Subject: New small robotic mower for boundary-wire lawns

Hello all,

Our dealers keep asking for a small robotic lawn mower for family gardens up to 500 m², kept inside a boundary wire. Buyers want to set it going in April and think about it again in October. We plan 30,000 a year, and parts plus assembly should cost no more than EUR 140 at the factory gate.

It should cut 180 mm wide, run on a 28 V battery and mow for one hour per charge at a mean draw of 50 W. Cutting height must be adjustable without tools, at least from 25 to 50 mm, in steps of 10 mm or finer. It has to climb 15° on grass and turn away when it runs into things.

To get through gaps between beds and under garden benches, it may be at most 620 mm long, 450 mm wide and 260 mm high. One person must be able to carry it with one hand, so keep it under 10 kg.

It lives outdoors in rain and sun, and needs IP24. Children and pets will be near it: the European robotic-mower standard EN 50636-2-107 applies, and anybody must be able to stop it with one push from above. Owners should be able to change blades and battery with ordinary tools.

It must use our existing dock, which supplies 32 V DC at 1.5 A. The dock's two spring contacts touch the sides of the mower's nose, 107 mm above the ground and 37 mm behind the mower's foremost point. They expect 144 mm over the mower's contacts.

We assemble ourselves. Our suppliers cover machining, die casting, forging and cold heading, sheet metal and presswork, powder metallurgy, extrusion, all common plastics, rubber and foam, springs, plating and electronics assembly.

Please send us a concept we can discuss.

Best regards,
Product management, garden division

## Design

**What the lawn asks for**

I size the drives at the 10 kg limit. On 15°, with a rolling resistance of 0.1, the mower needs 98 × (0.259 + 0.097) = 35 N. On 200 mm wheels that is 1.75 N m each. At 0.4 m/s a 180 mm cut sweeps 0.18 × 0.4 × 3600 = 259 m² an hour. Four runs a day sweep 1,040 m², twice the lawn, which leaves room for overlap.

**Steering without tearing turf**

1. *Two driven rear wheels and one caster.* Fixed front wheels would be dragged sideways in every turn. With a quarter of the weight on them, 312 mm ahead of the axle, a friction of 0.6 and a track of 332 mm, they add 24.5 × 0.6 × 312 / 332 × 0.1 = 1.4 N m per drive wheel. With the climb that makes 3.1 N m, and the turf suffers. Two casters would steer as well, but need a second fork, stem and wheel and a wider nose. The cost aim decides for one.

2. *Wheel drives.* Each is a 36 mm brushless gearmotor of 99.5:1, rated 2.45 N m with a 5 N m peak. Wheel speed is 38 rpm, so the motor turns at 3,800 rpm.
   - A 688 bearing in a glass-filled nylon mount carries the shaft close to the wheel. A wheel carries about 37 N. Three times that on a kerb, 20.5 mm outside the bearing, bends the 8 mm shaft to 110 × 20.5 / 50 = 45 MPa.
   - A sintered steel hexagon spreads the torque into the nylon rim. The shaft's flat alone would crush it.

**Cutting grass, not shoes**

3. *Three small pivoting blades on a disc.* A fixed steel bar of 180 × 30 × 2 mm weighs 85 g and stores about 11 J at 2,900 rpm. A pivoting blade weighs 2.5 g, carries about 0.6 J and swings back from a stone. Tip speed is 304 rad/s × 0.09 m = 27 m/s.

4. *Direct drive.* A 60 W motor gives 0.2 N m at 2,900 rpm. At the highest cut its top is 60 + 28 + 60 = 148 mm above ground, so it fits under the height limit without a belt.

5. *Guarding.* The shield's comb starts 79 mm outside the blade tips. Its teeth end 45 mm above ground.

**Changing the cutting height in a sealed hull**

6. *Only the cutter moves.* Raising the whole mower means lifting up to 98 N at three wheels; motor, cup and disc weigh under 10 N. The motor stands in a cup with a six-start thread, and two keys stop it turning. A dial nut with a 48 mm lead moves it 40 mm in 300°. A sprung ball marks nine heights, 5 mm apart. Before friction, 10 N needs only 10 × 48 / 2π = 76 N mm; the dial's seal sets the feel, about 1 N m. A third gearmotor would do this too, but the cost aim rules it out.

**Feeling a collision at the front and sides**

7. *The shell is the bumper.* A separate front strip misses side knocks. The shell floats on four spring posts, 8 mm fore and aft and 5 mm sideways. Two magnets hang over sensors inside the sealed cover, so no bump switch passes the wall. After 4 mm a frontal knock meets a rubber buffer. The chassis without its shell is about 7 kg, so the buffer takes ½ × 7 × 0.4² = 0.56 J.

8. *Lift and stop.* The caster's stem drops 8 mm when the nose is lifted, and a magnet in its top reports that. The red button opens two normally closed switches: one cuts the motors' supply, the other tells the controller. A tilt sensor on the main board makes the controller stop the blades at 25°; a 15° slope with one rear wheel in a 50 mm rut already makes 24°.

**Keeping rain out and weight down**

9. *Hull.* An ABS tub and an ASA cover close on a 5 mm sponge cord, squeezed to 3.5 mm by twelve screws. Large walls are 3.5 mm, small ones mostly 3 mm. Shell, ring panel, stop button and wheel caps, which take most of the sun, are ASA too; the lid is polycarbonate.

10. *Handle.* It is a trough moulded into the tub's tail. At 170 N, twice the mower's weight, its 16 × 14 mm channel over 120 mm sees 170 × 120 / 4 × 8.3 / 2290 = 18 MPa, which ABS carries.

11. *Battery.* Seven 18650 cells in series hold 7 × 3.6 V × 3 Ah = 75.6 Wh, and 60 with a fifth lost to age. Cells of 2 Ah cost less, but hold 50.4 Wh, and 40 after the same loss, which is 48 minutes' mowing. Fourteen 3 Ah cells would double the run time, but would also double the cell cost and add 336 g. The pack lies flat behind the axle, over a hatch.

**How 30,000 a year shapes the pieces**

- Housings, rims, cup and disc are injection moulded, with draft, even walls and few slides.
- Tyres, buffer, sockets, boots and keypad are pressed in rubber or silicone.
- Blades and cell links are stamped. Pins, axle, stem, blade screws and charge contacts are headed, with threads, knurls and grooves rolled.
- Wheel hubs are sintered to shape. Only the cutter hub is turned, because it sets how true the disc runs.
- Motor mounts are bored after moulding, for bearing and seal.
- Springs are coiled, the hatch gasket and battery pad are die cut from foam, and the circuit boards come assembled.
- Bought: motors, cells, protection module, switches, bearings, bushes, seals, O-rings, magnets, inserts, vent, plugs and standard screws.

**Cables**

- Each motor has one eight-core lead. The cutter's lead has a free loop for its 40 mm of travel.
- The cover has one loom and one plug. Dock, battery, charger, motor and cover plugs differ in their number of ways, so none fits another kind's socket. The three motors' plugs are alike, so each lead needs a coloured band that matches a dot printed beside its socket; neither is in the model yet.

**Order of assembly**

1. Fit bushes, vent, battery socket, grommets and charge contacts to the tub.
2. Press each bearing into its bare mount, add gearmotor and seal, and screw the unit in from outside.
3. Fit charger board, cutter motor in its cup, dial and caster.
4. Fit main, front and lift boards; plug in the looms.
5. Build up the cover, plug in its loom and screw it down.
6. From below, fit cup seal, shield, nose guard, cutter hub and disc.
7. Fit battery, hatch and wheels; snap the shell on last.

For service, blades come off with a hexagon key and the battery through eight hatch screws. The shell pulls off its four posts.

**Check against the brief**

| Target | Verdict |
|---|---|
| 620 × 450 × 260 mm | Met: about 550 × 388 × 233; 558 × 398 with the shell's play |
| Under 10 kg | 8.5 kg budgeted; to be weighed |
| 180 mm cut | Missed by 1 mm: pivots 65 mm out and blades reaching 24.5 mm beyond them sweep 2 × 89.5 = 179 mm; the blades must reach 0.5 mm further |
| 28 V battery | Open: seven cells give 25.2 V nominal and 29.4 V full, and product management must say whether that counts as 28 V. On a nearly flat pack, at 21 V, motors wound for 28 V lose about a quarter of their speed, so the windings must be chosen for full speed there, and tested |
| 30,000 a year | The processes suit it; tool life to be checked |
| 500 m² | Sweep is enough on paper; coverage to be tested |
| April to October, in the sun | Not shown: four runs on each of 183 days take 732 × 50 / 75.6 = 484 full charges; cell life, blade wear and the plastics' ageing to be tested |
| One hour at 50 W | Met on paper: 75.6 Wh new, and 60 with a fifth lost to age, for the 50 of one run; to be tested |
| Height 25 to 50 mm | Met: 20 to 60 in 5 mm steps |
| 15° climb | Torque met, 1.75 of 2.45 N m; grip of about 35 / 74 = 0.47 on wet grass to be tested |
| Existing dock | Contacts met: 107 mm up, 37 mm back and 144 mm over both; charging at 1.4 A and 29.2 V gives the pack 41 W, which leaves 7 of the dock's 48 W for losses |
| Boundary wire | Coils on the front board sense it; range to be tested |
| Turning away from obstacles | Provided at the front and sides; to be tested |
| IP24, EN 50636-2-107 | IP24 to be tested; the standard isn't met without the deeper guards and the tail's lift sensor named below, and with them is to be tested |
| One push stops it | Provided; stopping time, estimated at 3 s, to be tested |
| One-hand carrying | Handle strength met: 18 MPa, where ABS yields at about 40 |
| Blades and battery changed with ordinary tools | Met: a 3 mm hexagon key and a cross-head screwdriver |
| EUR 140 | Not costed; one caster, hand-set height, seven cells and moulded parts serve it |

**Weak spots still to be cured**

- Below a 45 mm cut the blades hang lower than the comb, and distance alone protects. A child's hand fits under it, and under the nose guard's teeth at 34 mm, so both must reach lower, until the standard's probes stay off the blades at every height. The nose guard's teeth pass the foot of a 15° slope by 80 mm before the caster climbs it, and would dig in if they ended below 80 × 0.268 = 21 mm. The reach of both is to be worked out and tested, and they will drag more in tall grass.
- The bumper's lower edge is about 137 mm up at the nose. Lower obstacles meet the nose, and rising motor current must reveal them. The threshold that tells them from a climb is to be worked out.
- The handle stands 18 mm behind the shell, so in reverse it meets a wall first. There too the motor current must reveal it.
- Lifting the tail leaves the caster loaded, so the lift sensor doesn't notice. On level ground the tilt sensor trips only when the rear wheels are 312 × sin 25° = 132 mm up, so the tail also needs its own lift sensor. What that senses and where it sits are to be worked out.
- Lifting the mower by its shell can pull the posts out of their sockets. Straps that leave the float free and undo for service must tie shell to cover, each for the handle's 170 N, or the mower may drop on a foot. Their anchors, and how a hand reaches them under the shell, are to be worked out.
- The cutter motor has no fan, so its temperature in the closed cup needs a test.

The model that follows doesn't have the deeper guards, the straps and the tail's lift sensor yet. They hold up its release, because people could be hurt without them.

design.py (build123d, millimetres) builds the pieces and their assembly, and ends with product, the parts list, where each made piece names the folder of its shop programs. Its other words: bodies: what moves as one, the first standing still; joins: how the copies of a body hold; joints: a tree, each at 0 in the pose drawn; holds_by: the pair that keeps a setting, or hand, or load; lifted: off the floor for this move; stops: copies that meet at the end of a range; loops: pins that close a linkage; couples: gears, screws, belts and cables; followers: pushed along until they touch; rolls: how it runs on the floor; springs: their two ends; cables: drawn only; order: each copy with the way it comes from, and how far; show: about six seconds of the product at work; along: threaded on before the wire is fixed; flexes: a piece that bends as the hinge; bends: pressed aside as the other moves; yearly: how many are made in a year; spec: the ratings, loads, sizes and flows of such a product; turn: leaves its place by turning; drives: what moves each axis; tools: tool points with their payload; unit: two parts of one bought reducer or screw. Part 1 of 4:

FILE: design.py
"""Boundary-wire robotic lawn mower, 28 V, 180 mm cut. The rear axle lies over the origin, the nose points to -y."""

import math

from build123d import *
from build123d.topology import SkipClean


# Mouldings and their screws
WALL, HULL = 3, 3.5  # of the small pieces, and of shell, tub, cover and shield
DRAFT = 1
SLOPE = math.tan(math.radians(DRAFT))
SHUT_OFF = 5  # lean of the edges at which a mould's halves shut on each other
HULL_FILLET, FILLET, RIB_FILLET = 1.8, 1.2, 0.8  # inside corners of the large pieces, of the small ones and of ribs
SIDES = (1, -1)  # the mower's left, its right
CUT = Mode.SUBTRACT
BIG_PILOT, BIG_CLEAR, BIG_BOSS, BIG_DEPTH = 3.1, 4.4, 8, 12  # ISO 7049 ST3.9 x 13
SMALL_PILOT, SMALL_CLEAR, SMALL_BOSS, SMALL_DEPTH = 2.3, 3.3, 6, 8.6  # ISO 7049 ST2.9 x 9.5
MAGNET_D, MAGNET_T, BUMP_MAGNET = 5, 3, (10, 4)  # the south pole of a sensor's magnet faces the sensor

# Axes
WHEEL_R, WHEEL_W, WHEEL_X = 100, 42, 145
CUTTER_Y = -145
CUT_LOW, CUT_SET, CUT_HIGH, CUT_STEP = 20, 50, 60, 5
SWIVEL_Y, TRAIL, CASTER_R, CASTER_W = -312, 18, 40, 44
CASTER_DROP = 8
HINGE_Y, HINGE_Z, LID_OPENS, STOP_DIPS = -35, 212, 80, 8
FLOAT, SIDE_FLOAT = 8, 5

# Shell, from the middle of the nose round to the middle of the tail
#    crease of the band  edge of the panel   valley of the wing  opening            foot of the funnel
SHELL_LINES = [
    ((0, -384, 163),     (0, -356, 191),     (0, -345, 193),     (0, -313, 199),    (0, -303, 183)),
    ((51, -378, 163),    (44, -346, 191),    (41, -336, 193),    (30, -307, 200),   (26, -297, 184)),
    ((99, -358, 164),    (83, -322, 193),    (77, -314, 195),    (57, -289, 202),   (49, -280, 186)),
    ((137, -320, 166),   (114, -285, 196),   (105, -278, 199),   (78, -258, 206),   (67, -252, 190)),
    ((164, -272, 170),   (133, -234, 201),   (123, -231, 204),   (93, -220, 210),   (80, -217, 194)),
    ((179, -224, 174),   (146, -179, 207),   (136, -179, 209),   (103, -178, 214),  (89, -177, 198)),
    ((184, -197, 177),   (152, -143, 211),   (142, -143, 212),   (106, -148, 216),  (91, -148, 200)),
    ((186, -182, 180),   (154, -126, 213),   (143, -124, 213),   (106, -132, 217),  (92, -132, 201)),
    ((188, -163, 189),   (155, -108, 217),   (141, -103, 214),   (106, -115, 218),  (91, -116, 202)),
    ((191, -105, 212),   (155, -66, 224),    (131, -60, 217),    (101, -78, 220),   (88, -82, 204)),
    ((193, -32, 227),    (154, -14, 228),    (118, -14, 219),    (88, -43, 221),    (77, -50, 205)),
    ((193, 26, 224),     (154, 28, 224),     (113, 18, 219),     (75, -24, 222),    (66, -32, 206)),
    ((193, 69, 207),     (152, 62, 215),     (112, 50, 217),     (71, -16, 222),    (62, -23, 206)),
    ((193, 100, 180),    (146, 86, 208),     (110, 72, 214),     (69, -3, 223),     (60, -8, 207)),
    ((192, 116, 154),    (138, 99, 205),     (104, 85, 212),     (64, 9, 223),      (56, 4, 207)),
    ((182, 124, 145),    (127, 107, 205),    (95, 93, 212),      (57, 18, 224),     (50, 12, 208)),
    ((148, 128, 156),    (108, 113, 206),    (82, 99, 213),      (47, 28, 224),     (41, 21, 208)),
    ((102, 139, 178),    (78, 118, 208),     (61, 103, 214),     (33, 37, 225),     (29, 29, 209)),
    ((51, 146, 184),     (40, 121, 210),     (31, 106, 215),     (17, 43, 226),     (15, 34, 210)),
    ((0, 148, 185),      (0, 122, 210),      (0, 107, 215),      (0, 45, 226),      (0, 36, 210)),
]
SKIRT_Z, SKIRT_CROWN, TAIL_HEM_Z = 50, 0.1, 65
HEM = [(-400, 138), (-320, 133), (-220, 123), (-126, 111)]  # y, z along the bumper
ARCH = [HEM[-1], (-110, 146), (-84, 183), (-45, 206), (0, 212), (50, 201), (90, 168), (109, 120), (118, TAIL_HEM_Z)]
TAIL_WINDOW_X, TAIL_WINDOW_Y, TAIL_WINDOW_Z = 148, 90, 176
PANEL_GAP, PANEL_T = 0.2, 3
PANEL_SCREWS = [(45, -322, 185), (113, -222, 194), (126, -95, 205), (70, 80, 207)]  # x, y, seat

# Posts of the floating shell
POSTS = [(98, -286), (104, 70)]
POST_D, POST_WIRE, POST_LENGTH, POST_SPIGOT = 14, 2, 29, 6
SPIGOT_GRIP_D = POST_D - 2 * POST_WIRE + 0.3  # the end coils are wound open onto it, and bite in
BALL_D, BALL_Z = 11, 178.5
SOCKET_D, SOCKET_BELOW, SOCKET_ABOVE = 16, 5, 7.5
SOCKET_CROWN, SOCKET_PLAY = 4, 0.35  # only a socket's crown is pressed in, so that its wall doesn't close on the ball
BUMP_AT, BUMP_TUBE, BUMP_GAP, BUMP_CAP, FENCE_H, FENCE_T = (97.5, -232), 13, 3, 12, 9, 2.4
GUSSET_ENDS, GUSSET_T, CAP_RUBBER = [(98, -277, 177), (112, -180, 205), (138, -240, 188)], 1.8, 1.5  # x, y and lower edge
BUFFER_W, BUFFER_T, BUFFER_H, BUFFER_GAP, BUFFER_PEG_X, BUFFER_PEG_D, RAM_X = 50, 14, 15, 4, 19, 6, 11

# Lid: its hem, and the foot and the top of its facet
LID_HEM = [(0, -293), (28, -286), (53, -255), (72, -197), (79, -138), (76, -88), (66, -57), (52, -45), (26, -43), (0, -43)]
LID_KNEE = [(0, -289), (26, -282), (50, -251), (68, -195), (75, -137), (72, -88), (62, -58), (49, -46), (25, -44), (0, -44)]
LID_BROW = [(0, -276), (23, -270), (44, -244), (62, -194), (68, -138), (65, -89), (56, -60), (44, -49), (22, -47), (0, -47)]
LID_FRONT, LID_Z, LID_RISE, LID_WALL = -293, 183, 0.09, 2.5
LID_KNEE_UP, LID_CROWN_UP, LID_CROWN_R, LID_CROWN_Y = 9, 26, 1600, -165
NOTCH_PLAN, NOTCH_Z = [(41, -302, 3), (25, -272, 3), (0, -284, 42)], 190
LID_LUG_X, TOWER_X, STOP_LUG_X, LUG_T, TOWER_T, PIN_D, PIN_HEAD = 44, 38.5, 34, 4, 5, 4, (6.5, 1.5)
GRIP_W, GRIP_Y, GRIP_Z = 38, -268, (189.5, 203)  # finger pocket under the brow
CATCH_Y, CATCH_Z = -260, 196

# Stop button
STOP_PLAN = [(42, -21, 8), (42, 12, 18), (0, 27, 60)]
STOP_Z, STOP_TOP, STOP_WALL = 206, 233, 2.5
STOP_SPRING_Y, STOP_SPRING_D, STOP_SPRING_WIRE, STOP_FOOT, STOP_FOOT_D = 4, 10, 0.8, (27, 7), 8
STOP_SWITCH, STOP_SWITCH_D, STOP_SWITCH_DEPTH, PLUNGER_D, PLUNGER_UP, PLUNGER_TRAVEL = (15, -11), 12, 14, 7, 11, 4

# Tub: x, y and radius of each corner on +x
TUB_PARTING, RIM_Z, NOSE_TOP, TIER_Z, BELLY_Z = 122, 132, 125, 107, 88
KEEL_Z, STEP_Y, TAIL_Y, WELL_Y = 60, -44, 122, -247
NOSE_X, HULL_X, RIM_X, FLARE_FROM, FLARE_TO = 71.5, 121, 125, -325, -130
flare = lambda y: NOSE_X + (HULL_X - NOSE_X) * (y - FLARE_FROM) / (FLARE_TO - FLARE_FROM)
NOSE_PLAN = [(0, -381, 350), (NOSE_X, -370, 16), (NOSE_X, FLARE_FROM, 40)]
FLANK_PLAN = [(HULL_X, FLARE_TO, 120), (HULL_X, TAIL_Y - 4, 18)]
WELL_PLAN = [*NOSE_PLAN, (flare(WELL_Y), WELL_Y, 6)]
RIM_PLAN = [(44, -344, 12), (70, -322, 20), (111, -300, 9), (111, -200, 60), (RIM_X, -135, 100), (RIM_X, TAIL_Y, 22)]
EARS = [(56, -345), (119, -245), (133, -118), (133, -56), (133, 56), (85, 130)]
EAR_Z, EAR_D = 127, 14
HANDLE_X, HANDLE_Y, HANDLE_GRIP, HANDLE_DEPTH = 68, 166, 16, 14
DRAIN_AT, DRAIN_D = (HANDLE_X - HANDLE_GRIP / 2, 138), 4  # in the floor of each arm of the handle
CONTACT_Y, CONTACT_Z, CONTACT_D, CONTACT_T = -347, 107, 10, 1.5
CONTACT_SLOT = (1, 0.7)
GROMMET_AT, GROMMET_D, VENT_AT, CLIP_AT, CRADLE_X = (42, -322), 10, (0, -28), (-62, -58, 128), 56
BACK_NUT_T, BOOT_D, BOOT_H, BOOT_LENGTH = 2, 12.4, 11.5, 16
LOOM_D, LOOM_X, LOOM_Z, LOOM_CLIPS = 4, 86, 106, (-180, -125, -80)

DECK_Z, HUMP_Z, PLATFORM_Z, KEYPAD_Z, DIAL_PAD_Z, SWITCH_Z = 139, 160, 196, 192, 200, 205
HUMP_PLAN = [(42, -330, 14), (76, -268, 40), (84, -205, 60), (102, -150, 80), (102, -30, 60), (86, 40, 60), (86, 104, 22)]
PLATFORM_PLAN = [(58, -70, 6), (58, 32, 22)]
KEYPAD_PLAN = [(42, -253, 9), (42, -203, 6)]
KEYPAD_Y, KEY_XS, KEY_Y, KEY_D, LAMP_Y, LAMP_D = -228, (-22.5, -7.5, 7.5, 22.5), -235, 9, -220, 3
SWITCH_Y, SWITCH_CUTOUT = -72, (19.2, 12.9)  # rocker switch, 19 x 13 panel cut-out
RAIN_PINS, RAIN_SEAL = [(48, -11), (48, 2)], (7.6, 0.75)
CORD_D, GROOVE_OUT, GROOVE_IN = 5, 0.9, 3.7  # the sealing cord, and its groove about the rim's outside
BLISTER_PLAN, BLISTER_Z = [(20, -320, 8), (20, -276, 8)], 172  # over the lift sensor's plug
COVER_CLIPS, TAIL_CLIP, TAIL_D, COVER_LOOM_Z = [(-88, -130), (-88, -70)], (-25, 43), 7.6, 148

# Shield and nose guard
SHIELD_R, SHIELD_Z, SHIELD_RIM_Z, SHIELD_RISE = 180, 62, 69, 0.07
SHIELD_BACK = [(200, -400, 5), (200, -137, 5), (142, -103, 30), (HULL_X, -95, 6), (HULL_X, STEP_Y - 1, 8)]
COMB_COUNT, COMB_FROM, COMB_PITCH, COMB_Z = 9, 24, 7.4, 45
SHIELD_SCREWS = [(66, -225), (98, -145), (80, -66)]
SPRUE_AT, SPRUE_RELIEF_D, SPRUE_RELIEF_DEPTH = (0, -210), 14, 1  # the shield's sprue, and the tub's pocket over its stub
PILLAR_AT, PILLAR_D, PILLAR_RIB = (61, -339), 20, (53, -349)
GUARD_PLAN = [(0, -380, 250), (67, -366, 19), (67, -318, 5)]
GUARD_TOP, GUARD_BAND_Z, GUARD_TIP_Z, GUARD_BORE = 57, 46, 34, 118
GUARD_WINDOW = [(0, -369, 250), (54, -360, 12), (46, -325, 4)]
GUARD_TEETH = [(14.5, -374, 3), (43, -370, 12), (63, -357, 58), (66, -330, 90)]  # x, y, turn

# Caster
FORK_X, FORK_LEG, FORK_TOP, FORK_CROWN_Z, FORK_SEAT_Z, FORK_EYE_R = 24, 14, 94, 83, 98, 10
STEM_D, STEM_Z, STEM_TOP, STEM_KNURL, STEM_CAP, LIFT_BOARD_Z = 8, 83, 143, 13, 20, 148
WELL_X = 56
BUSH_D, BUSH_LENGTH, BUSH_FLANGE, BUSH_TOP = 10, 10, 1, 130
AXLE_D, AXLE_SEAT, AXLE_HEAD_D = 6, 28, 10

# Wheel drive, along the axle from the mower's middle
SEAT_X, MOUNT_T, MOUNT_SIZE, MOUNT_SCREWS, SPIGOT_D = 136, 4, (50, 72), (28, 58), 41
GEAR_D, GEAR_LENGTH, MOTOR_LENGTH, GEAR_RATIO = 36, 44, 50, 99.5
GEAR_PILOT, GEAR_PCD, SHAFT_D, SHAFT_FLAT = 22, 28, 8, 3  # 36 mm planetary gearbox flange
SHAFT_PLAY = 0.02  # the gear motor's shaft is 8 f7, and slides through the bearing
BEARING_X, BEARING_D, BEARING_W, SEAL_D = 143, 16, 5, 18  # 688 bearing and 8 x 18 x 5 lip seal
HUB_X, HUB_LENGTH, HUB_FLOOR, HUB_AF = 154, 16, 2.5, 17
FLANGE_SEAL, FLANGE_GROOVE, GEAR_SEAL_D, CUTTER_SEAL_D = 1.5, 1.15, 33, 43  # O-rings round the motors' screws

# Wheel, from its inner face
RIM_R, TREAD_R, LUGS = 86, 95, 20
WEB_Z, RIM_FLANGE, TYRE_KEYS, TYRE_BORE = 17, 2, 10, 168
CAP_R, CAP_FACE, CAP_WALL, CAP_SCREW_R, SPOKE_SPLIT = 83, 41, 2.5, 52, 10
STUB_R, STUB_Y, STUB_FACE = 59, 7, 31  # the short twin ribs between the spokes

# Cutter, in heights above the blades
DISC_R, PIVOT_R, BLADE_LENGTH, BLADE_W, BLADE_T, BLADE_HOLE_AT, BLADE_BEVEL = 75, 65, 35, 18, 0.6, 10.5, 20
SHOULDER_D, SHOULDER_H, RELIEF_D, RELIEF_W, DISC_SEAT = 6, 1.2, 3.2, 1, 8
FLANGE_D, FLANGE_T, COLLAR_D, COLLAR_TOP, SET_SCREW_Z, DISC_PCD, DISC_PILOT, PILOT_LENGTH = 42, 7, 22, 23, 18.5, 31, 14, 2.5
CUP_R, CUP_SKIRT, CUP_FLOOR, CUP_TOP, CUP_KEY, CUP_KEY_W, KEY_R, CUP_LEAD_Z = 35, 21.5, 25, 145, (79, 90), 8, 42, 83
CUP_SLOT, BAND_TOP, BAND_DRAFT, WIPER_D, WIPER_W = 6, 76, 0.2, 78, 5
CUTTER_D, CUTTER_LENGTH, CUTTER_PILOT, CUTTER_PCD = 50, 60, 22, 36
CUTTER_SHAFT_D, SHAFT_END_Z, SHAFT_TAP, END_WASHER = 10, 6, 10, (12, 1)
THREAD_LEAD, THREAD_STARTS, THREAD_DEPTH, THREAD_FLAT = 48, 6, 3, 31

# Height nut and dial
SLEEVE_R, SLEEVE_TOP, NUT_TOP, NUT_R, NUT_BORE_R, LUG_SPAN, NUT_SCREW_R = 39.5, 150, 164, 57, 39, 40, 53
DIAL_STEP_Z, DIAL_TOP, DIAL_R, DIAL_NECK_R = 192, 208, 45.4, 42.3
DIAL_WALL, DIAL_GRIP, FINGER_R, FINGER_DEPTH = 2.5, 11, 29, 10
DETENT_R, DETENT_BALL, DETENT_HOLE, DETENT_FLOOR, DETENT_WIRE = 47, 6, 4.6, 130, 0.6
DIAL_CLICKS = [(height - CUT_SET) * 360 / THREAD_LEAD for height in range(CUT_LOW, CUT_HIGH + 1, CUT_STEP)]

# Battery
CELL_D, CELL_LENGTH, CELL_PITCH, CELLS = 18.4, 65, 19, 7  # IEC 18650
PACK_SIZE, PACK_AT, PACK_WALL, FIRST_CELL_X = (152, 78, 24), (-11, 64, 75), 2, -63.5
BAY_SIZE, BAY_ROOF, BAY_LEAD_AT = (180, 81), 87, (81.5, 76)
BAY_PANEL, BAY_CUTOUT = 2, [(7.2, 7.1), (10.9, 4.1), (2, 10.3)]  # Micro-Fit 3.0 panel mount, 2 x 2: body, ears and latch, in a panel of 1.4 to 2.5
BAY_SOCKET_SIDE, BAY_SOCKET_LENGTH, PACK_PLUG_NOSE, PACK_PLUG_LENGTH = 6.85, 17, 7, 14
TAG_W, TAG_HOLE_AT, TAG_END, CELL_BUTTON, CHANNEL_Y = 4, 6.5, 9, 1.2, 34.4
HATCH_SCREWS, HATCH_SEAL, HATCH_FOAM, HATCH_BAND, TAB_T, TAB_W = ((198, 56), (66, 95)), 1.3, 2, 3.2, 0.2, 8
PAD_SIZE, PAD_T = (130, 56), 6

# Boards: size, middle of the underside, spacing of the holes
BOARD_T = 1.6
MAIN_SIZE, MAIN_AT, MAIN_HOLES = (176, 92), (-13, 66, 99), (148, 72)
CHARGER_SIZE, CHARGER_AT, CHARGER_HOLES = (64, 48), (46, -74, 104), (56, 40)
FRONT_SIZE, FRONT_AT, FRONT_HOLES = (112, 36), (0, -283, 133), (102, 26)
KEYS_SIZE, KEYS_Z, KEYS_HOLES, KEYS_SQUEEZE = (76, 44), 181.5, (68, 36), 0.45
HALL_SIZE, HALL_HOLES, HALL_DROP, HALL_SENSOR_X = (34, 16), 26, 7.5, 3

# Sockets: footprint of the housing, its height, and the height of the plug in it
MICRO_FIT = {"Dock": 1, "Power": 2, "Charger": 3, "Motor": 4, "Cover": 7}  # Micro-Fit 3.0, by its pairs of contacts: no plug fits another kind
SOCKET_SIZES = {**{kind: (3.7 + 3 * pairs, 7.4, 9, 17) for kind, pairs in MICRO_FIT.items()},
                "Loom": (17.9, 4.5, 6, 8), "Sensor": (9.9, 4.5, 6, 8)}  # JST PH, 8 and 4 ways
MAIN_SOCKETS = {"battery": ("Power", 79, -10), "cover": ("Cover", 52, -37), "charger": ("Charger", 79, -22), "front": ("Loom", -52, 39),
                "left": ("Motor", 20, -37), "right": ("Motor", -20, -37), "cutter": ("Motor", -54, -37)}
CHARGER_SOCKETS = {"dock": ("Dock", 21, 8), "charger": ("Charger", -14, 18)}
FRONT_SOCKETS = {"front": ("Loom", 0, 13), "lift": ("Sensor", 24, 13)}
KEYS_SOCKETS = {"keypad": ("Loom", 0, 17), "left bump": ("Sensor", 20, 17), "right bump": ("Sensor", -20, 17)}
HALL_SOCKET = (0, 4)


def mirrored(half):
    """A closed run of rows from its half on +x."""
    return [*half, *((-row[0], *row[1:]) for row in half[::-1] if row[0])]


def grid(spacing, at=(0, 0)):
    """The four corners of a rectangle."""
    return [(at[0] + i * spacing[0] / 2, at[1] + j * spacing[1] / 2) for i in SIDES for j in SIDES]


def box_plan(size, radius, y=0):
    return [(size[0] / 2, y - size[1] / 2, radius), (size[0] / 2, y + size[1] / 2, radius)]


def at_height(edges, *heights):
    """The edges that lie level at these heights."""
    return [edge for edge in edges if any(all(abs((edge @ t).Z - z) < 0.01 for t in (0, 0.5, 1)) for z in heights)]


def below(edges, z):
    return [edge for edge in edges if edge.center().Z < z - 0.1]


def sharp_edges(body, inside=True):
    """The edges of a body's sharp inside corners, or of its outside ones."""
    normals, found = {}, []
    for face in body.faces():
        for edge in face.edges():
            normal = face.normal_at(edge @ 0.5)
            if edge in normals and normals[edge].cross(normal).dot(edge % 0.5) * (1 if inside else -1) > 0.7:
                found.append(edge)
            normals[edge] = normal
    return ShapeList(found)


def outline(plan, z=0, grow=0):
    """The face inside a symmetric plan of rounded corners, grown all round."""
    corners, arcs = mirrored(plan), []
    for before, (x, y, r), after in zip(corners[-1:] + corners, corners, corners[1:] + corners[:1]):
        a, b = (Vector(p[0] - x, p[1] - y).normalized() for p in (before, after))
        half, inward, convex = math.radians(a.get_angle(b)) / 2, (a + b).normalized(), math.copysign(1, b.cross(a).Z)
        centre = Vector(x, y, z) + inward * (r / math.sin(half))
        ends = [(Vector(x, y, z) + way * (r / math.tan(half)) - centre).normalized() for way in (a, b)]
        arcs.append([centre + way * (r + convex * grow) for way in (ends[0], -inward, ends[1])])
    edges = [e for arc, after in zip(arcs, arcs[1:] + arcs[:1]) for e in (Edge.make_three_point_arc(*arc), Edge.make_line(arc[2], after[0]))]
    return Face(Wire(edges))


def pad(plan, z0, z1, grow=0, draft=DRAFT, mode=Mode.ADD, edge=0):
    """Feature: a plan drawn from z0 to z1, narrowing by its draft; edge rounds its end at z1."""
    lean = abs(z1 - z0) * math.tan(math.radians(draft))
    body = Solid.make_loft([outline(plan, z0, grow).wire(), outline(plan, z1, grow - lean).wire()], ruled=True)
    add(body.fillet(edge, at_height(body.edges(), z1)) if edge else body, mode=mode)


def boss(d, z0, z1, draft=DRAFT, mode=Mode.ADD, edge=0):
    """Feature: a round boss or pocket from z0 to z1, narrowing by its draft; edge rounds its end at z1."""
    tip, plane = d / 2 - abs(z1 - z0) * math.tan(math.radians(draft)), Plane((0, 0, z0), (1, 0, 0), (0, 0, z1 - z0))
    body = Solid.make_cone(d / 2, tip, abs(z1 - z0), plane) if draft else Solid.make_cylinder(d / 2, abs(z1 - z0), plane)
    add(body.fillet(edge, at_height(body.edges(), z1)) if edge else body, mode=mode)


def bore(d, z0, z1, lead=0, mode=CUT):
    """Feature: a straight hole from z0 to z1, with a lead-in at z0."""
    boss(d, z0, z1, 0, mode)
    if lead:
        boss(d + 2 * lead, z0, z0 + math.copysign(lead, z1 - z0), 45, mode)


def core(d, z0, z1, lead=0):
    """Feature: the shape of a bore, in a group of holes that are cut together."""
    bore(d, z0, z1, lead, Mode.ADD)


def rib(a, b, z0, z1, root=2, draft=0.5, mode=Mode.ADD, edge=0):
    """Feature: a rib or slot between two points in plan, narrowing from z0 to z1; edge rounds both sides of its tip."""
    a, b, lean = Vector(a), Vector(b), abs(z1 - z0) * math.tan(math.radians(draft))
    along = (b - a).normalized()
    across = Vector(-along.Y, along.X)
    corners = lambda z, less: [p + across * (s * (root / 2 - less)) + Vector(0, 0, z) for p, s in ((a + along * less, 1), (a + along * less, -1), (b - along * less, -1), (b - along * less, 1))]
    body = Solid.make_loft([Wire.make_polygon(corners(z0, 0)), Wire.make_polygon(corners(z1, lean))], ruled=True)
    add(body.fillet(edge, ShapeList(at_height(body.edges(), z1)).filter_by(Axis((0, 0, 0), along))) if edge else body, mode=mode)


def section(*points, plane=Plane.XZ):
    """A sketch of straight lines; on the default plane its points are radius and height. A third size rounds that corner."""
    sketch = Face(Wire.make_polygon([plane.from_local_coords(p[:2]) for p in points]))
    for u, v, radius in (p for p in points if any(p[2:])):
        sketch = sketch.fillet_2d(radius, sketch.vertices().sort_by_distance(plane.from_local_coords((u, v)))[:1])
    return sketch


def lug(x, thickness, *points):
    """Feature: an upright plate from x outward, with an outline in y and z, thinning upward."""
    ys, zs = zip(*points)
    middle = x + math.copysign(thickness / 2, x)
    with BuildPart() as plate:
        extrude(section(*points, plane=Plane.YZ.offset(middle)), thickness, both=True)
        rib((middle, min(ys) - 2), (middle, max(ys) + 2), min(zs), max(zs) + 1, thickness, 0.7, Mode.INTERSECT)
    add(plate.part)


def clip(d, root, z):
    """Feature: a fork from the height root, whose slot grips a lead that runs along y at the height z."""
    way = math.copysign(1, z - root)
    tip = z + way * (d / 2 + 2.5)
    rib((-d / 2 - 3, 0), (d / 2 + 3, 0), root, tip, 2.4)
    rib((0, -3), (0, 3), tip, z - way * (d / 2 + 0.8), d - 0.1, mode=CUT)


def ring(rows):
    """The points of a closed line, from the middle of its rear."""
    points = [Vector(*row) for row in mirrored(rows)]
    return points[len(rows) - 1:] + points[:len(rows) - 1]


def tangents(points):
    return [((b - p).normalized() + (p - a).normalized()).normalized() for a, p, b in zip(points[-1:] + points, points, points[1:] + points[:1])]


def spread(points, by, up=0):
    """A ring moved outward in plan, and up."""
    return [p + Vector(t.Y, -t.X).normalized() * by + Vector(0, 0, up) for p, t in zip(points, tangents(points))]


def level(points, z):
    return [Vector(p.X, p.Y, z) for p in points]


def inset(rings, wall):
    """The rings of the surface that lies one wall behind the surface through these."""
    out = []
    for k, points in enumerate(rings):
        bands = [(rings[i], rings[i + 1]) for i in (k - 1, k) if 0 <= i < len(rings) - 1]
        row = []
        for j, (p, t) in enumerate(zip(points, tangents(points))):
            first, last = ((b[j] - a[j]).cross(t).normalized() for a, b in (bands[0], bands[-1]))
            row.append(p + (first + last) * (wall / (1 + first.dot(last))))
        out.append(row)
    return out


def strips(rings, blends=()):
    """Straight bands between the rings, and a rounded band of the given setback at each inner ring."""
    out, last = [], rings[0]
    for before, points, after, back in zip(rings, rings[1:], rings[2:], blends):
        if not back:
            out.append([last, last := points])
            continue
        a, b = ([p + (q - p) * min(back / (q - p).length, 0.42) for p, q in zip(points, other)] for other in (before, after))
        out += [[last, a], [a, [(p + q + c * 2) / 4 for p, c, q in zip(a, points, b)], b]]
        last = b
    return [*out, [last, rings[-1]]]


def skin(bands, guide):
    """The solid inside bands that are lofted through rings; a ring that is left open is flat, and is capped."""
    steps = [(b - a).length ** 0.75 for a, b in zip(guide, guide[1:] + guide[:1])]
    knots = [sum(steps[:k]) for k in range(len(steps) + 1)]
    wire = lambda points: Wire([Edge.make_spline(points, periodic=True, parameters=knots)])
    faces = [face for band in bands for face in Shell.make_loft([wire(points) for points in band], ruled=len(band) == 2).faces()]
    if bands[0][0] is not bands[-1][-1]:
        faces += [Face(wire(bands[0][0])), Face(wire(bands[-1][-1]))]
    return Solid(Shell(faces))


# Floating shell
CREASE, SHOULDER, VALLEY, OPENING, FUNNEL = (ring(rows) for rows in zip(*SHELL_LINES))
SKIRT = level([p + (q - p) * (p.Z - SKIRT_Z) for p, q in zip(CREASE, spread(CREASE, SLOPE))], SKIRT_Z)
CROWN = [(a + b) / 2 + Vector(0, 0, (a - b).length ** 2 / 1500) for a, b in zip(VALLEY, OPENING)]
SHELL_RINGS = [SKIRT, CREASE, SHOULDER, VALLEY, CROWN, OPENING, FUNNEL]
DECK_BLENDS = (6, 16)


def shell_face(depth):
    """The bands of the shell's surface at a depth under its outside."""
    rings = inset(SHELL_RINGS, depth)
    rings[0] = spread(SKIRT, -depth)
    (foot, top), *deck = strips(rings, (2.5 - depth / 7, 0.4 * depth, *DECK_BLENDS, 0.4 * depth))
    belly = [spread([p + (q - p) * k for p, q in zip(foot, top)], 4 * SKIRT_CROWN * k * (1 - k)) for k in (0.25, 0.5, 0.75)]
    return [[foot, *belly, top], *deck]


def hem_cut(reach=260):
    """What is taken off the skirt: the rising hem, the wheel arches and the window at the tail."""
    with BuildPart() as cut:
        with BuildSketch(Plane.YZ):
            with BuildLine():
                Spline(HEM)
                Spline(ARCH)
                Polyline(ARCH[-1], (reach, TAIL_HEM_Z), (reach, 0), (-2 * reach, 0), (-2 * reach, HEM[0][1]), HEM[0])
            make_face()
        extrude(amount=reach, both=True)
        with Locations((0, 0, STOP_TOP)):  # the arches leave the funnel whole
            Box(2 * HULL_X, 2 * reach, 2 * (STOP_TOP - TAIL_WINDOW_Z), mode=CUT)
        with BuildSketch(Plane.XZ.offset(-TAIL_WINDOW_Y)) as window:
            Trapezoid(2 * (TAIL_WINDOW_X + TAIL_WINDOW_Z * math.tan(math.radians(SHUT_OFF))), TAIL_WINDOW_Z, 90 - SHUT_OFF, align=(Align.CENTER, Align.MIN))
            fillet(window.vertices().group_by(Axis.Y)[-1], 45)
        extrude(amount=TAIL_WINDOW_Y - reach)
    return cut.part


def hanging_boss(wall, x, y, d, foot, pilot=0, into=0.5, draft=DRAFT):
    """A boss from its foot up into a curved wall, by this share of its thickness, widening upward."""
    (low, normal), (high, _) = sorted(wall.find_intersection_points(Axis((x, y, 0), (0, 0, 1))), key=lambda hit: hit[0].Z)
    with BuildPart() as body:
        with Locations((x, y)):
            boss(d, foot, high.Z + d, -draft)
            if pilot:
                boss(pilot + 0.1, foot, high.Z + d, 0.5, CUT)
        split(bisect_by=Plane(low + (high - low) * into, z_dir=-normal), keep=Keep.BOTTOM)
    return body.part


def hanging_rib(wall, a, b, thickness=GUSSET_T):
    """A rib whose lower edge runs from a to b, up into a curved wall, thickening upward."""
    a, b = Vector(a), Vector(b)
    count = math.ceil(math.hypot(b.X - a.X, b.Y - a.Y) / 4)
    under = [a + (b - a) * (k / count) for k in range(count + 1)]
    tops = [Vector(p.X, p.Y, max(hit.Z for hit, _ in wall.find_intersection_points(Axis(p, (0, 0, 1)))) - HULL / 2) for p in under]
    with BuildPart() as web:
        extrude(Face(Wire.make_polygon([b, a, *tops])), thickness * 2, both=True)
        rib((a.X, a.Y), (b.X, b.Y), min(a.Z, b.Z) - 1, STOP_TOP, thickness, -0.5, Mode.INTERSECT)
    return web.part


BUMP_FOOT = DECK_Z + BUMP_GAP + CAP_RUBBER
BUFFER_BACK = HUMP_PLAN[0][1]


def make_shell():
    outside, inside = shell_face(0), shell_face(HULL)
    wall = skin([*outside, [outside[-1][-1], inside[-1][-1]], *(band[::-1] for band in inside[::-1]), [inside[0][0], outside[0][0]]], CREASE)
    mouth, socket_top = BALL_Z - SOCKET_BELOW, BALL_Z + SOCKET_ABOVE
    ram_z, ram_y, bumper_y = DECK_Z + BUMP_GAP, BUFFER_BACK - BUFFER_T - BUFFER_GAP - 1.1, SHELL_LINES[0][0][1] + HULL / 2
    with BuildPart() as bosses:  # all but the screws' are cored from below, so that no rain stands in them
        add([hanging_boss(wall, x, y, SOCKET_D + 4.4, mouth, SOCKET_D - 2) for x, y in mirrored(POSTS)])
        add([hanging_boss(wall, x, y, BUMP_TUBE, BUMP_FOOT, BUMP_MAGNET[0] - 0.6, 0.25, 0.5) for x, y in mirrored([BUMP_AT])])
        add([hanging_boss(wall, x, y, SMALL_BOSS + 6, seat - 2.5) for x, y, seat in mirrored(PANEL_SCREWS)])
        for s in SIDES:
            tube = Vector(s * BUMP_AT[0], BUMP_AT[1], BUMP_FOOT + BUMP_CAP)
            for x, y, z in GUSSET_ENDS:
                add(hanging_rib(wall, tube + Vector(s * x - tube.X, y - tube.Y).normalized() * (BUMP_TUBE / 2 - 1), (s * x, y, z)))
        for x in (-RAM_X, 0, RAM_X):  # the ram carries a knock from the bumper to the buffer
            add(hanging_rib(wall, (x, bumper_y, ram_z + 0.5), (x, ram_y - 0.2, ram_z + 0.5)))
        add(hanging_rib(wall, (-RAM_X - 2, ram_y, ram_z), (RAM_X + 2, ram_y, ram_z), 2.2))
        with Locations(*mirrored(POSTS)):  # seats of the sockets
            boss(SOCKET_D, mouth, socket_top, 0.5, CUT)
            boss(SOCKET_D + 1, mouth, mouth + 0.8, 45, CUT)
        with Locations(*mirrored([BUMP_AT])):
            boss(BUMP_MAGNET[0] + 0.15, BUMP_FOOT, BUMP_FOOT + BUMP_MAGNET[1], 0.5, CUT)
        with Locations(*mirrored(PANEL_SCREWS)):
            bore(SMALL_CLEAR, -3, 1)
    with BuildPart() as pockets:  # for the panel's bosses
        with Locations(*mirrored(PANEL_SCREWS)):
            boss(SMALL_BOSS + 1, 0, 25, -DRAFT)
    with BuildPart() as shell:
        add(wall)
        add(hem_cut(), mode=CUT)
        with SkipClean():
            add(bosses.part)
        add(pockets.part, mode=CUT)
    return shell.part


def make_buffer():
    """Its back lies on the front of the cover's hump, and two pegs keep it there."""
    lean = (BUFFER_H - 1) * math.tan(math.radians(10))
    with BuildPart() as buffer:
        extrude(section((0, 0, HULL_FILLET + 0.5), (-BUFFER_T, 0), (-BUFFER_T, BUFFER_H - 1), (1 - BUFFER_T, BUFFER_H), (lean - 1, BUFFER_H), (lean, BUFFER_H - 1), plane=Plane.YZ), BUFFER_W / 2, both=True)
        with Locations(*mirrored([(BUFFER_PEG_X, -BUFFER_T / 2)])):
            bore(BUFFER_PEG_D - 0.6, 0, BUFFER_H, 0.5)
    return buffer.part


def panel_face(lift, edge=0):
    """The bands of the shell's deck, lifted, and drawn back from both edges."""
    outer = [p + (q - p).normalized() * edge for p, q in zip(SHOULDER, VALLEY)]
    inner = [p + (q - p).normalized() * edge for p, q in zip(OPENING, CROWN)]
    return [[spread(points, 0, lift) for points in band] for band in strips([outer, VALLEY, CROWN, inner], DECK_BLENDS)]


def make_panel():
    under, top = panel_face(PANEL_GAP), panel_face(PANEL_GAP + PANEL_T, 2)
    side, bead = panel_face(PANEL_GAP + 1.2, 0.1), panel_face(PANEL_GAP + 2.5, 0.6)
    outer, inner = ([bands[k][k] for bands in (under, side, bead, top)] for k in (0, -1))
    plate = skin([outer[:2], outer[1:], *top, inner[:0:-1], inner[1::-1], *(band[::-1] for band in under[::-1])], CREASE)
    bosses = [hanging_boss(plate, x, y, SMALL_BOSS, seat, SMALL_PILOT) for x, y, seat in mirrored(PANEL_SCREWS)]
    with BuildPart() as panel:
        add(plate)
        add(bosses)
    return panel.part


def make_post_socket():
    with BuildPart() as socket:
        boss(SOCKET_D - 0.2, -SOCKET_BELOW, SOCKET_CROWN, 0)
        boss(SOCKET_D + 0.7, SOCKET_CROWN, SOCKET_ABOVE, 0.5)
        chamfer(socket.edges().sort_by(Axis.Z)[-1], 0.8)
        Sphere((BALL_D + SOCKET_PLAY) / 2, mode=CUT)
        boss(BALL_D + 1, -SOCKET_BELOW, -2.5, 40, CUT)
    return socket.part


def make_ball_stud():
    """Its origin is the middle of the ball."""
    seat, spigot = DECK_Z + POST_LENGTH - BALL_Z, SPIGOT_GRIP_D
    with BuildPart() as stud:
        revolve(section((0, seat - POST_SPIGOT), (spigot / 2 - 0.6, seat - POST_SPIGOT), (spigot / 2, seat - POST_SPIGOT + 1), (spigot / 2, seat),
                        (POST_D / 2, seat), (POST_D / 2, seat + 1.5), (3.2, seat + 2.5), (3.2, 0), (0, 0)))
        Sphere(BALL_D / 2)
        boss(3.8, seat - POST_SPIGOT, BALL_D / 2, DRAFT, CUT)
    return stud.part


def coil_spring(outer, wire, length):
    with BuildPart() as spring:
        boss(outer, 0, length, 0)
        bore(outer - 2 * wire, 0, length)
    return spring.part


def make_post_spring():
    return coil_spring(POST_D, POST_WIRE, POST_LENGTH)


# Lid and stop button
lid_z = lambda y: LID_Z + LID_RISE * (y - LID_FRONT)
LID_PLANE = Plane((0, LID_FRONT, LID_Z), (1, 0, 0), (0, -LID_RISE, 1))


def lid_ring(rows, up=0, grow=0):
    return [Vector(p.X, p.Y, lid_z(p.Y) + up) for p in spread(ring(rows), grow)]


def crown_ring(share):
    """The top of the facet, drawn in toward the middle of the crown."""
    middle = Vector(0, LID_CROWN_Y)
    points = [middle + (p - middle) * share for p in ring(LID_BROW)]
    return [Vector(p.X, p.Y, lid_z(p.Y) + LID_CROWN_UP - (share > 0.1) * (p - middle).length ** 2 / (2 * LID_CROWN_R)) for p in points]


def grip_pocket(front=LID_FRONT - 2):
    """The pocket behind the notch, which gives a fingertip the brow to lift by."""
    with BuildPart() as pocket:
        for y in (front, GRIP_Y):
            grow = (GRIP_Y - y) * SLOPE
            with BuildSketch(Plane.XZ.offset(-y)), Locations((0, sum(GRIP_Z) / 2)):
                RectangleRounded(GRIP_W + 2 * grow, GRIP_Z[1] - GRIP_Z[0] + 2 * grow, 2)
        loft(ruled=True)
    return pocket.part


def lid_body(wall=0):
    """The lid's outside, or with a wall its hollow."""
    hem, knee, brow, *crown = inset([lid_ring(LID_HEM), lid_ring(LID_KNEE, LID_KNEE_UP), *(crown_ring(share) for share in (1, 0.75, 0.5, 0.25))], wall)
    with BuildPart() as body:
        *facets, (brow, _) = strips([hem := lid_ring(LID_HEM, 0, -1.1 * wall), knee, brow, crown[0]], (0, 0.4 * wall))
        add(skin([*facets, [brow, *crown, spread(crown_ring(0.03), 0, -wall)]], hem))
        pad(NOTCH_PLAN, NOTCH_Z - wall, STOP_TOP, wall, -5, CUT)  # finger notch
        if wall:
            pad([(GRIP_W / 2, LID_FRONT - 6, 1), (GRIP_W / 2, GRIP_Y, 1)], GRIP_Z[0] - wall, STOP_TOP, wall - 0.2, -DRAFT, CUT)
        else:
            add(grip_pocket(), mode=CUT)
    return body.part


def make_lid():
    root, heel = HINGE_Y - 10.5, HINGE_Y + 11
    (hem, *outside), (mouth, *inside) = (sorted(lid_body(wall).faces(), key=lambda face: face.center().dot(LID_PLANE.z_dir)) for wall in (0, LID_WALL))
    with BuildPart() as lid:
        add(Solid(Shell([*outside, *inside, Face(hem.outer_wire(), [mouth.outer_wire()])])))
        with BuildPart(), Locations((0, CATCH_Y)):
            boss(MAGNET_D + 3.6, CATCH_Z + 0.2, lid_z(CATCH_Y) + 21.8, -DRAFT)
            bore(MAGNET_D + 0.1, CATCH_Z + 0.2, CATCH_Z + 0.2 + MAGNET_T)
            boss(MAGNET_D - 1, CATCH_Z + 1, lid_z(CATCH_Y) + 19.5, DRAFT, CUT)
        for s in SIDES:
            lug(s * LID_LUG_X, LUG_T, (root, lid_z(root)), (heel, lid_z(heel)), (heel - 0.3, lid_z(heel) + 4), (HINGE_Y + 3, HINGE_Z + 8), (root - 3, HINGE_Z + 8))
        with BuildPart():  # gussets in front of the lugs
            for x in (LID_LUG_X + LUG_T / 2, -LID_LUG_X - LUG_T / 2):
                rib((x, root - 37), (x, root + 0.5), lid_z(root) + 19.3, lid_z(root) + 0.5, 2.4)
            split(bisect_by=Plane((0, root - 4, lid_z(root) + 0.5), z_dir=(0, 1, 2)))
            split(bisect_by=Plane((0, root, HINGE_Z), z_dir=(0, -1, -0.45)))
        with Locations(Plane.YZ.shift_origin((0, HINGE_Y, HINGE_Z))):
            bore(PIN_D + 0.25, -LID_LUG_X - LUG_T, LID_LUG_X + LUG_T)
    return lid.part


STOP_FOOT_Z = PLATFORM_Z + (STOP_FOOT[1] + STOP_FOOT_D / 2 - HINGE_Y) * math.sin(math.radians(STOP_DIPS))


def make_stop_button():
    ceiling, toe, root = STOP_TOP - STOP_WALL, HINGE_Y - 6, STOP_PLAN[0][1] + 3
    with BuildPart() as button:
        pad(STOP_PLAN, STOP_Z, STOP_TOP, 0, 2)
        fillet(button.edges().group_by(Axis.Z)[-1], 3)
        for s in SIDES:  # arms; their toes are the upper stop
            lug(s * STOP_LUG_X, LUG_T, (toe, STOP_Z), (root, STOP_Z), (root, HINGE_Z + 5), (HINGE_Y - 2, HINGE_Z + 5), (toe + 0.8, HINGE_Z + 1))
        pad(STOP_PLAN, STOP_Z, ceiling, -STOP_WALL, 2, CUT, FILLET)
        with Locations(Plane.YZ.shift_origin((0, HINGE_Y, HINGE_Z))):
            bore(PIN_D + 0.25, -TOWER_X, TOWER_X)
        with Locations((0, STOP_SPRING_Y)):
            boss(STOP_SPRING_D - 2 * STOP_SPRING_WIRE - 0.6, ceiling, ceiling - 6, 3)
            boss(4.6, ceiling - 6, ceiling, 2, CUT)
        with Locations(*mirrored([STOP_FOOT])):  # feet, which land before the switches bottom
            boss(STOP_FOOT_D, STOP_FOOT_Z, ceiling, -0.5)
            boss(STOP_FOOT_D - 3, STOP_FOOT_Z, ceiling, 0.5, CUT)
        with Locations(*mirrored([STOP_SWITCH])), PolarLocations(0, 2, 0, 180):  # tappets
            rib((-4, 0), (4, 0), ceiling, PLATFORM_Z + PLUNGER_UP, 2)
    return button.part


STOP_SPRING_LENGTH = STOP_TOP - STOP_WALL - PLATFORM_Z


def make_stop_spring():
    return coil_spring(STOP_SPRING_D, STOP_SPRING_WIRE, STOP_SPRING_LENGTH)


PIN_R, PIN_X = PIN_D / 2 - 0.02, LID_LUG_X + LUG_T + 0.3


def make_hinge_pin():
    """One rod for lid and button, knurled where it stands in the first tower; z runs from under the head."""
    head, tip = PIN_HEAD[0] / 2, 2 * PIN_X + 1
    with BuildPart() as pin:
        revolve(section((0, -PIN_HEAD[1]), (head - 0.5, -PIN_HEAD[1]), (head, 0.5 - PIN_HEAD[1]), (head, 0), (PIN_R, 0), (PIN_R, tip - 0.8), (PIN_R - 0.4, tip), (0, tip)))
    return pin.part


# Chassis
AXLE = {s: Pos(0, 0, WHEEL_R) * Rot(0, 90 * s, 0) for s in SIDES}  # z runs outward along the axle
CONTACT = {s: Pos(0, CONTACT_Y, CONTACT_Z) * Rot(0, 90 * s, 0) for s in SIDES}
CONTACT_SEAT, CONTACT_BACK = NOSE_X - 0.8, NOSE_X - HULL - 0.3
HALL_FIXINGS = [(s * HALL_HOLES / 2, 0) for s in SIDES]
BAY_PLAN = box_plan(BAY_SIZE, 6, PACK_AT[1])
HATCH_HOLES = [hole for spacing in HATCH_SCREWS for hole in grid(spacing)]
FLOOR_Z = BELLY_Z + HULL


def tub_room():
    """The dry room inside the tub: over the tiers, and between the flanks."""
    with BuildPart() as room:
        with BuildPart() as upper:
            pad(RIM_PLAN, RIM_Z, TIER_Z + HULL, -HULL + 0.1)
            pad(WELL_PLAN, TIER_Z, NOSE_TOP, 0.2, mode=CUT)
            fillet(below(sharp_edges(upper.part, False), RIM_Z), HULL_FILLET)
        with BuildPart() as lower:
            pad([(flare(WELL_Y - HULL), WELL_Y - HULL + 0.4, 6), *FLANK_PLAN], TUB_PARTING, KEEL_Z + HULL, -HULL)
            rib((-150, STEP_Y + HULL - 150), (150, STEP_Y + HULL - 150), KEEL_Z, FLOOR_Z, 300, DRAFT, CUT)
            pad(BAY_PLAN, KEEL_Z, BAY_ROOF + HULL, HULL, mode=CUT, edge=HULL_FILLET)
            fillet(below(sharp_edges(lower.part, False), TUB_PARTING), HULL_FILLET)
    return room.part

def make_tub():
    hull = [*NOSE_PLAN, *FLANK_PLAN]
    with BuildPart() as tub:
        pad(hull, TUB_PARTING, KEEL_Z)
        with BuildPart() as tiers:
            pad(hull, TUB_PARTING, KEEL_Z)
            pad(box_plan((2 * WHEEL_X, 800), 20), TUB_PARTING, TIER_Z)
            fillet(sharp_edges(tiers.part), HULL_FILLET)
            pad(RIM_PLAN, TUB_PARTING, KEEL_Z, mode=Mode.INTERSECT)
        rib((-200, STEP_Y - 200), (200, STEP_Y - 200), KEEL_Z - 1, BELLY_Z, 400, DRAFT, CUT, FILLET)
        with BuildPart() as top:
            pad(WELL_PLAN, TUB_PARTING, NOSE_TOP, draft=3, edge=2.5)
            pad(RIM_PLAN, TUB_PARTING, RIM_Z)
            fillet(at_height(sharp_edges(top.part), NOSE_TOP), FILLET)

        # carrying handle
        handle, hand = [(HANDLE_X, TAIL_Y - 12, 4), (HANDLE_X, HANDLE_Y, 22)], [(HANDLE_X - HANDLE_GRIP, TAIL_Y - 2, 5), (HANDLE_X - HANDLE_GRIP, HANDLE_Y - HANDLE_GRIP, 9)]
        with BuildPart() as channel:
            pad(handle, TUB_PARTING, TUB_PARTING - HANDLE_DEPTH)
            fillet(channel.edges().group_by(Axis.Z)[0], 3)
            pad(hand, TUB_PARTING - HANDLE_DEPTH, TUB_PARTING, mode=CUT)
        with BuildPart(mode=CUT) as trough:
            pad([(HANDLE_X, TAIL_Y - HULL + 0.5, 6), handle[1]], TUB_PARTING, TUB_PARTING - HANDLE_DEPTH + HULL, -HULL)
            pad(hand, TUB_PARTING - HANDLE_DEPTH, TUB_PARTING, HULL, -DRAFT, CUT)
            fillet(below(sharp_edges(trough.part, False), TUB_PARTING), HULL_FILLET)

        # ears for the cover's screws
        with BuildPart():
            with Locations(*mirrored(EARS)):
                boss(BIG_BOSS, TUB_PARTING, EAR_Z)
                boss(BIG_BOSS, TUB_PARTING, EAR_Z - BIG_DEPTH - 2)
            for x, y in mirrored(EARS[1:]):
                inward = (x, TAIL_Y - 1) if y > TAIL_Y else (x - math.copysign(10, x), y)
                rib((x, y), inward, TUB_PARTING, EAR_Z - BIG_DEPTH - 1, 2.4)

        # seats of the wheel drives
        with BuildPart(), Locations(*AXLE.values()):
            boss(SPIGOT_D + 7.4, HULL_X - 2, SEAT_X)
            for x, y in grid(MOUNT_SCREWS):
                rib((x * 0.7, y * 0.7), (x, y), HULL_X - 2, SEAT_X - 1, 2.4)
            with Locations(*grid(MOUNT_SCREWS)):
                boss(BIG_BOSS + 0.4, HULL_X - 2, SEAT_X)
        add(tub_room(), mode=CUT)
        with BuildPart(mode=CUT):
            for s in SIDES:
                with Locations(AXLE[s]):
                    boss(SPIGOT_D + 0.7, SEAT_X, HULL_X - 6, 0.5)
                    core(SPIGOT_D + 3.2, SEAT_X, SEAT_X - 2.8, 0.4)
                    for x, y in grid(MOUNT_SCREWS):  # cored down to the wall that each stands on
                        with Locations((x, y)):
                            boss(BIG_PILOT + 0.1, SEAT_X, (HULL_X if x * s > 0 else RIM_X) - 1, 0.5)

        # caster well, with the swivel's tower and the charge contacts
        with BuildPart(mode=CUT) as well:
            pad(WELL_PLAN, BELLY_Z, NOSE_TOP - HULL, 0.5 - HULL)
            chamfer(at_height(well.edges(), NOSE_TOP - HULL), HULL_FILLET)
        with Locations(*mirrored(EARS[:1])):  # the front ears' bosses go on under the roof, and end above the terminal boots
            boss(BIG_BOSS, NOSE_TOP - HULL, EAR_Z - BIG_DEPTH + 1)
        with BuildPart(), Locations((0, SWIVEL_Y)):
            boss(BUSH_D + 6.6, TUB_PARTING, FORK_SEAT_Z + BUSH_FLANGE)
            boss(BUSH_D + 6, NOSE_TOP, BUSH_TOP - BUSH_FLANGE)
            with PolarLocations(0, 4):
                rib((BUSH_D / 2 + 1, 0), (30, 0), TUB_PARTING, FORK_SEAT_Z + 8, 2.2)
            with PolarLocations(HALL_HOLES / 2, 2):  # pillars of the lift sensor
                boss(SMALL_BOSS + 0.4, NOSE_TOP, LIFT_BOARD_Z, 0.5)
                rib((2, 0), (9, 0), NOSE_TOP, LIFT_BOARD_Z - 4, 2)
        with BuildPart(mode=CUT):
            with Locations((0, SWIVEL_Y)):
                core(BUSH_D, FORK_SEAT_Z + BUSH_FLANGE, BUSH_TOP, 0.4)  # reamed H7
                boss(BUSH_D + 0.8, BUSH_TOP - BUSH_FLANGE, BUSH_TOP - BUSH_FLANGE - 0.5, 45)
                with PolarLocations(HALL_HOLES / 2, 2):
                    boss(SMALL_PILOT + 0.1, LIFT_BOARD_Z, NOSE_TOP + 1, 0.5)
            with Locations(*CONTACT.values()):
                core(CONTACT_D + 0.6, NOSE_X + 1, CONTACT_SEAT)
                core(4.4, NOSE_X, CONTACT_BACK - 1)
            with Locations(*mirrored([GROMMET_AT])):
                core(GROMMET_D, NOSE_TOP - HULL, NOSE_TOP)  # a lead's ring terminal passes through

        # hollow pillars that prop the cover under the front posts
        with BuildPart(), Locations(*mirrored(POSTS[:1])):
            boss(13.4, TIER_Z, TIER_Z - 6, 2)
            boss(13.8, TIER_Z + HULL, EAR_Z)
        with Locations(*mirrored(POSTS[:1])):
            boss(8.8, TIER_Z - 6, EAR_Z - HULL, DRAFT, CUT)

        # sleeve of the motor cup
        with Locations((0, CUTTER_Y)):
            boss(2 * SLEEVE_R + 7, FLOOR_Z, SLEEVE_TOP, 0.5)
        fillet(at_height(tub.edges(Select.LAST), FLOOR_Z), HULL_FILLET)

        # ribs across the floor, cradles of the wheel motors, clips for the cutter's lead and the looms
        with BuildPart():
            for x, y in SHIELD_SCREWS:
                rib((-x, y), (x, y), FLOOR_Z, FLOOR_Z + 7, 2.2)
            for s in SIDES:
                rib((s * CRADLE_X, STEP_Y + HULL - 1), (s * CRADLE_X, PACK_AT[1] - BAY_SIZE[1] / 2 - 1), KEEL_Z + HULL, BAY_ROOF + 2, 2.4)
            with Locations(*AXLE.values()):
                bore(GEAR_D + 0.5, CRADLE_X - 2, CRADLE_X + 2)
            with Locations(CLIP_AT[:2]):
                rib((0, -5.5), (0, 5.5), FLOOR_Z, CLIP_AT[2] + 4, 2.6)
                rib((-3, 0), (3, 0), CLIP_AT[2] + 4, CLIP_AT[2] - 2.4, 4.2, mode=CUT)
            with Locations(*((s * LOOM_X, y) for s in SIDES for y in LOOM_CLIPS)):
                clip(LOOM_D, FLOOR_Z, LOOM_Z)
            with Locations(*mirrored(SHIELD_SCREWS)):
                boss(BIG_BOSS + 0.4, FLOOR_Z, BELLY_Z + BIG_DEPTH + 2)

        # the sleeve's gussets, detent, bore, key slots and cable slot
        with BuildPart(), Locations((0, CUTTER_Y)):
            with PolarLocations(0, 4, 45):
                rib((SLEEVE_R + 1, 0), (SLEEVE_R + 18, 0), FLOOR_Z, SLEEVE_TOP - 15, 2.2)
            with Locations((0, -DETENT_R)):
                boss(DETENT_BALL + 6, FLOOR_Z, SLEEVE_TOP, 0.5)
        with BuildPart(mode=CUT):
            with Locations((0, CUTTER_Y)):
                with Locations((0, -DETENT_R)):
                    boss(DETENT_BALL + 0.3, SLEEVE_TOP, DETENT_FLOOR, 0.5)
                    boss(DETENT_BALL + 0.6, BELLY_Z, DETENT_FLOOR - HULL)
                boss(2 * SLEEVE_R + 0.8, SLEEVE_TOP, BELLY_Z + WIPER_W + WALL, 0.5, edge=FILLET)
                core(2 * CUP_R + 0.5, BELLY_Z + WIPER_W + WALL, BELLY_Z, 0.6)
                core(WIPER_D, BELLY_Z, BELLY_Z + WIPER_W, 0.4)
                rib((-KEY_R - 4, 0), (KEY_R + 4, 0), SLEEVE_TOP, CUT_LOW + CUP_KEY[0], CUP_KEY_W + 1.3)
                rib((0, CUP_R), (0, KEY_R + 4), SLEEVE_TOP, CUT_LOW + CUP_KEY[0] - 2, 11)
            with Locations(*mirrored(SHIELD_SCREWS)):
                core(BIG_PILOT, BELLY_Z, BELLY_Z + BIG_DEPTH, 0.5)
            with Locations(SPRUE_AT):  # clears the stub of the shield's sprue
                boss(SPRUE_RELIEF_D, BELLY_Z, BELLY_Z + SPRUE_RELIEF_DEPTH, 45)
        fillet([edge for edge in at_height(sharp_edges(tub.part), FLOOR_Z) if edge.length > SLEEVE_R], RIB_FILLET)  # roots of the floor's ribs

        # battery bay, vent and board bosses
        pad(BAY_PLAN, KEEL_Z, BAY_ROOF, mode=CUT, edge=FILLET)
        hatch_holes = [(x, y + PACK_AT[1]) for x, y in HATCH_HOLES]
        main_holes = [*grid(MAIN_HOLES, MAIN_AT), *((MAIN_AT[0], MAIN_AT[1] + s * MAIN_HOLES[1] / 2) for s in SIDES)]
        with BuildPart():
            with Locations(PACK_AT[:2]):
                for s in SIDES:
                    for x, y in grid((PACK_SIZE[0] - 50, PACK_SIZE[1] - 24))[:2]:
                        rib((s * (PACK_SIZE[0] / 2 + 0.4), y), (s * (BAY_SIZE[0] / 2 + 1) - PACK_AT[0], y), BAY_ROOF, KEEL_Z + 6, 2.2)
                        rib((s * x, math.copysign(PACK_SIZE[1] / 2 + 0.4, y)), (s * x, math.copysign(BAY_SIZE[1] / 2 + 1, y)), BAY_ROOF, KEEL_Z + 6, 2.2)
            with Locations(*hatch_holes):
                boss(BIG_BOSS + 0.4, KEEL_Z + HULL, KEEL_Z + BIG_DEPTH + 2)
            with Locations(*main_holes):
                boss(SMALL_BOSS + 0.3, BAY_ROOF + HULL, MAIN_AT[2])
            with Locations(*grid(CHARGER_HOLES, CHARGER_AT)):
                boss(SMALL_BOSS + 0.3, FLOOR_Z, CHARGER_AT[2])
            with Locations(*grid(FRONT_HOLES, FRONT_AT)):
                boss(SMALL_BOSS + 0.3, NOSE_TOP, FRONT_AT[2])
        with BuildPart(mode=CUT):
            with Locations(BAY_LEAD_AT):
                pad(box_plan((15, 14), 2), BAY_ROOF + HULL, BAY_ROOF + BAY_PANEL, draft=5)
                with Locations((0, 0, BAY_ROOF)):
                    for size in BAY_CUTOUT:
                        Box(*size, 2 * HULL)
            with Locations(*hatch_holes):
                core(BIG_PILOT, KEEL_Z, KEEL_Z + BIG_DEPTH, 0.5)
            with Locations(VENT_AT):
                core(8, KEEL_Z, KEEL_Z + HULL)
            with Locations(*mirrored([DRAIN_AT])):  # rain runs out of the handle's trough
                core(DRAIN_D, TUB_PARTING - HANDLE_DEPTH, TUB_PARTING - HANDLE_DEPTH + HULL)
            with Locations(*main_holes):
                core(SMALL_PILOT, MAIN_AT[2], MAIN_AT[2] - SMALL_DEPTH, 0.4)
            with Locations(*grid(CHARGER_HOLES, CHARGER_AT)):
                boss(SMALL_PILOT + 0.1, CHARGER_AT[2], FLOOR_Z + 1, 0.5)
            with Locations(*grid(FRONT_HOLES, FRONT_AT)):
                core(SMALL_PILOT, FRONT_AT[2], FRONT_AT[2] - SMALL_DEPTH, 0.4)
            with Locations(*mirrored(EARS)):
                core(BIG_PILOT, EAR_Z, EAR_Z - BIG_DEPTH, 0.5)
    return tub.part


def turret(wall=0):
    """The cover's turret under the lid, or with a wall its hollow."""
    top = lid_ring(LID_HEM, -0.3 - wall, -0.5 - wall)
    foot = level([p + (q - p) * (p.Z - HUMP_Z + 4) for p, q in zip(top, spread(top, 0.2))], HUMP_Z - 2 - 2 * wall)
    return skin([[foot, top]], ring(LID_HEM))


BUMP_BOARDS = [Pos(x, y, DECK_Z - HULL - HALL_DROP - BOARD_T) * Rot(0, 0, math.copysign(90, x)) * Pos(HALL_SENSOR_X, 0) for x, y in mirrored([BUMP_AT])]
HALL_PLACES = [*BUMP_BOARDS, Pos(0, SWIVEL_Y, LIFT_BOARD_Z + BOARD_T) * Rot(0, 180, 0)]  # sensors toward their magnets
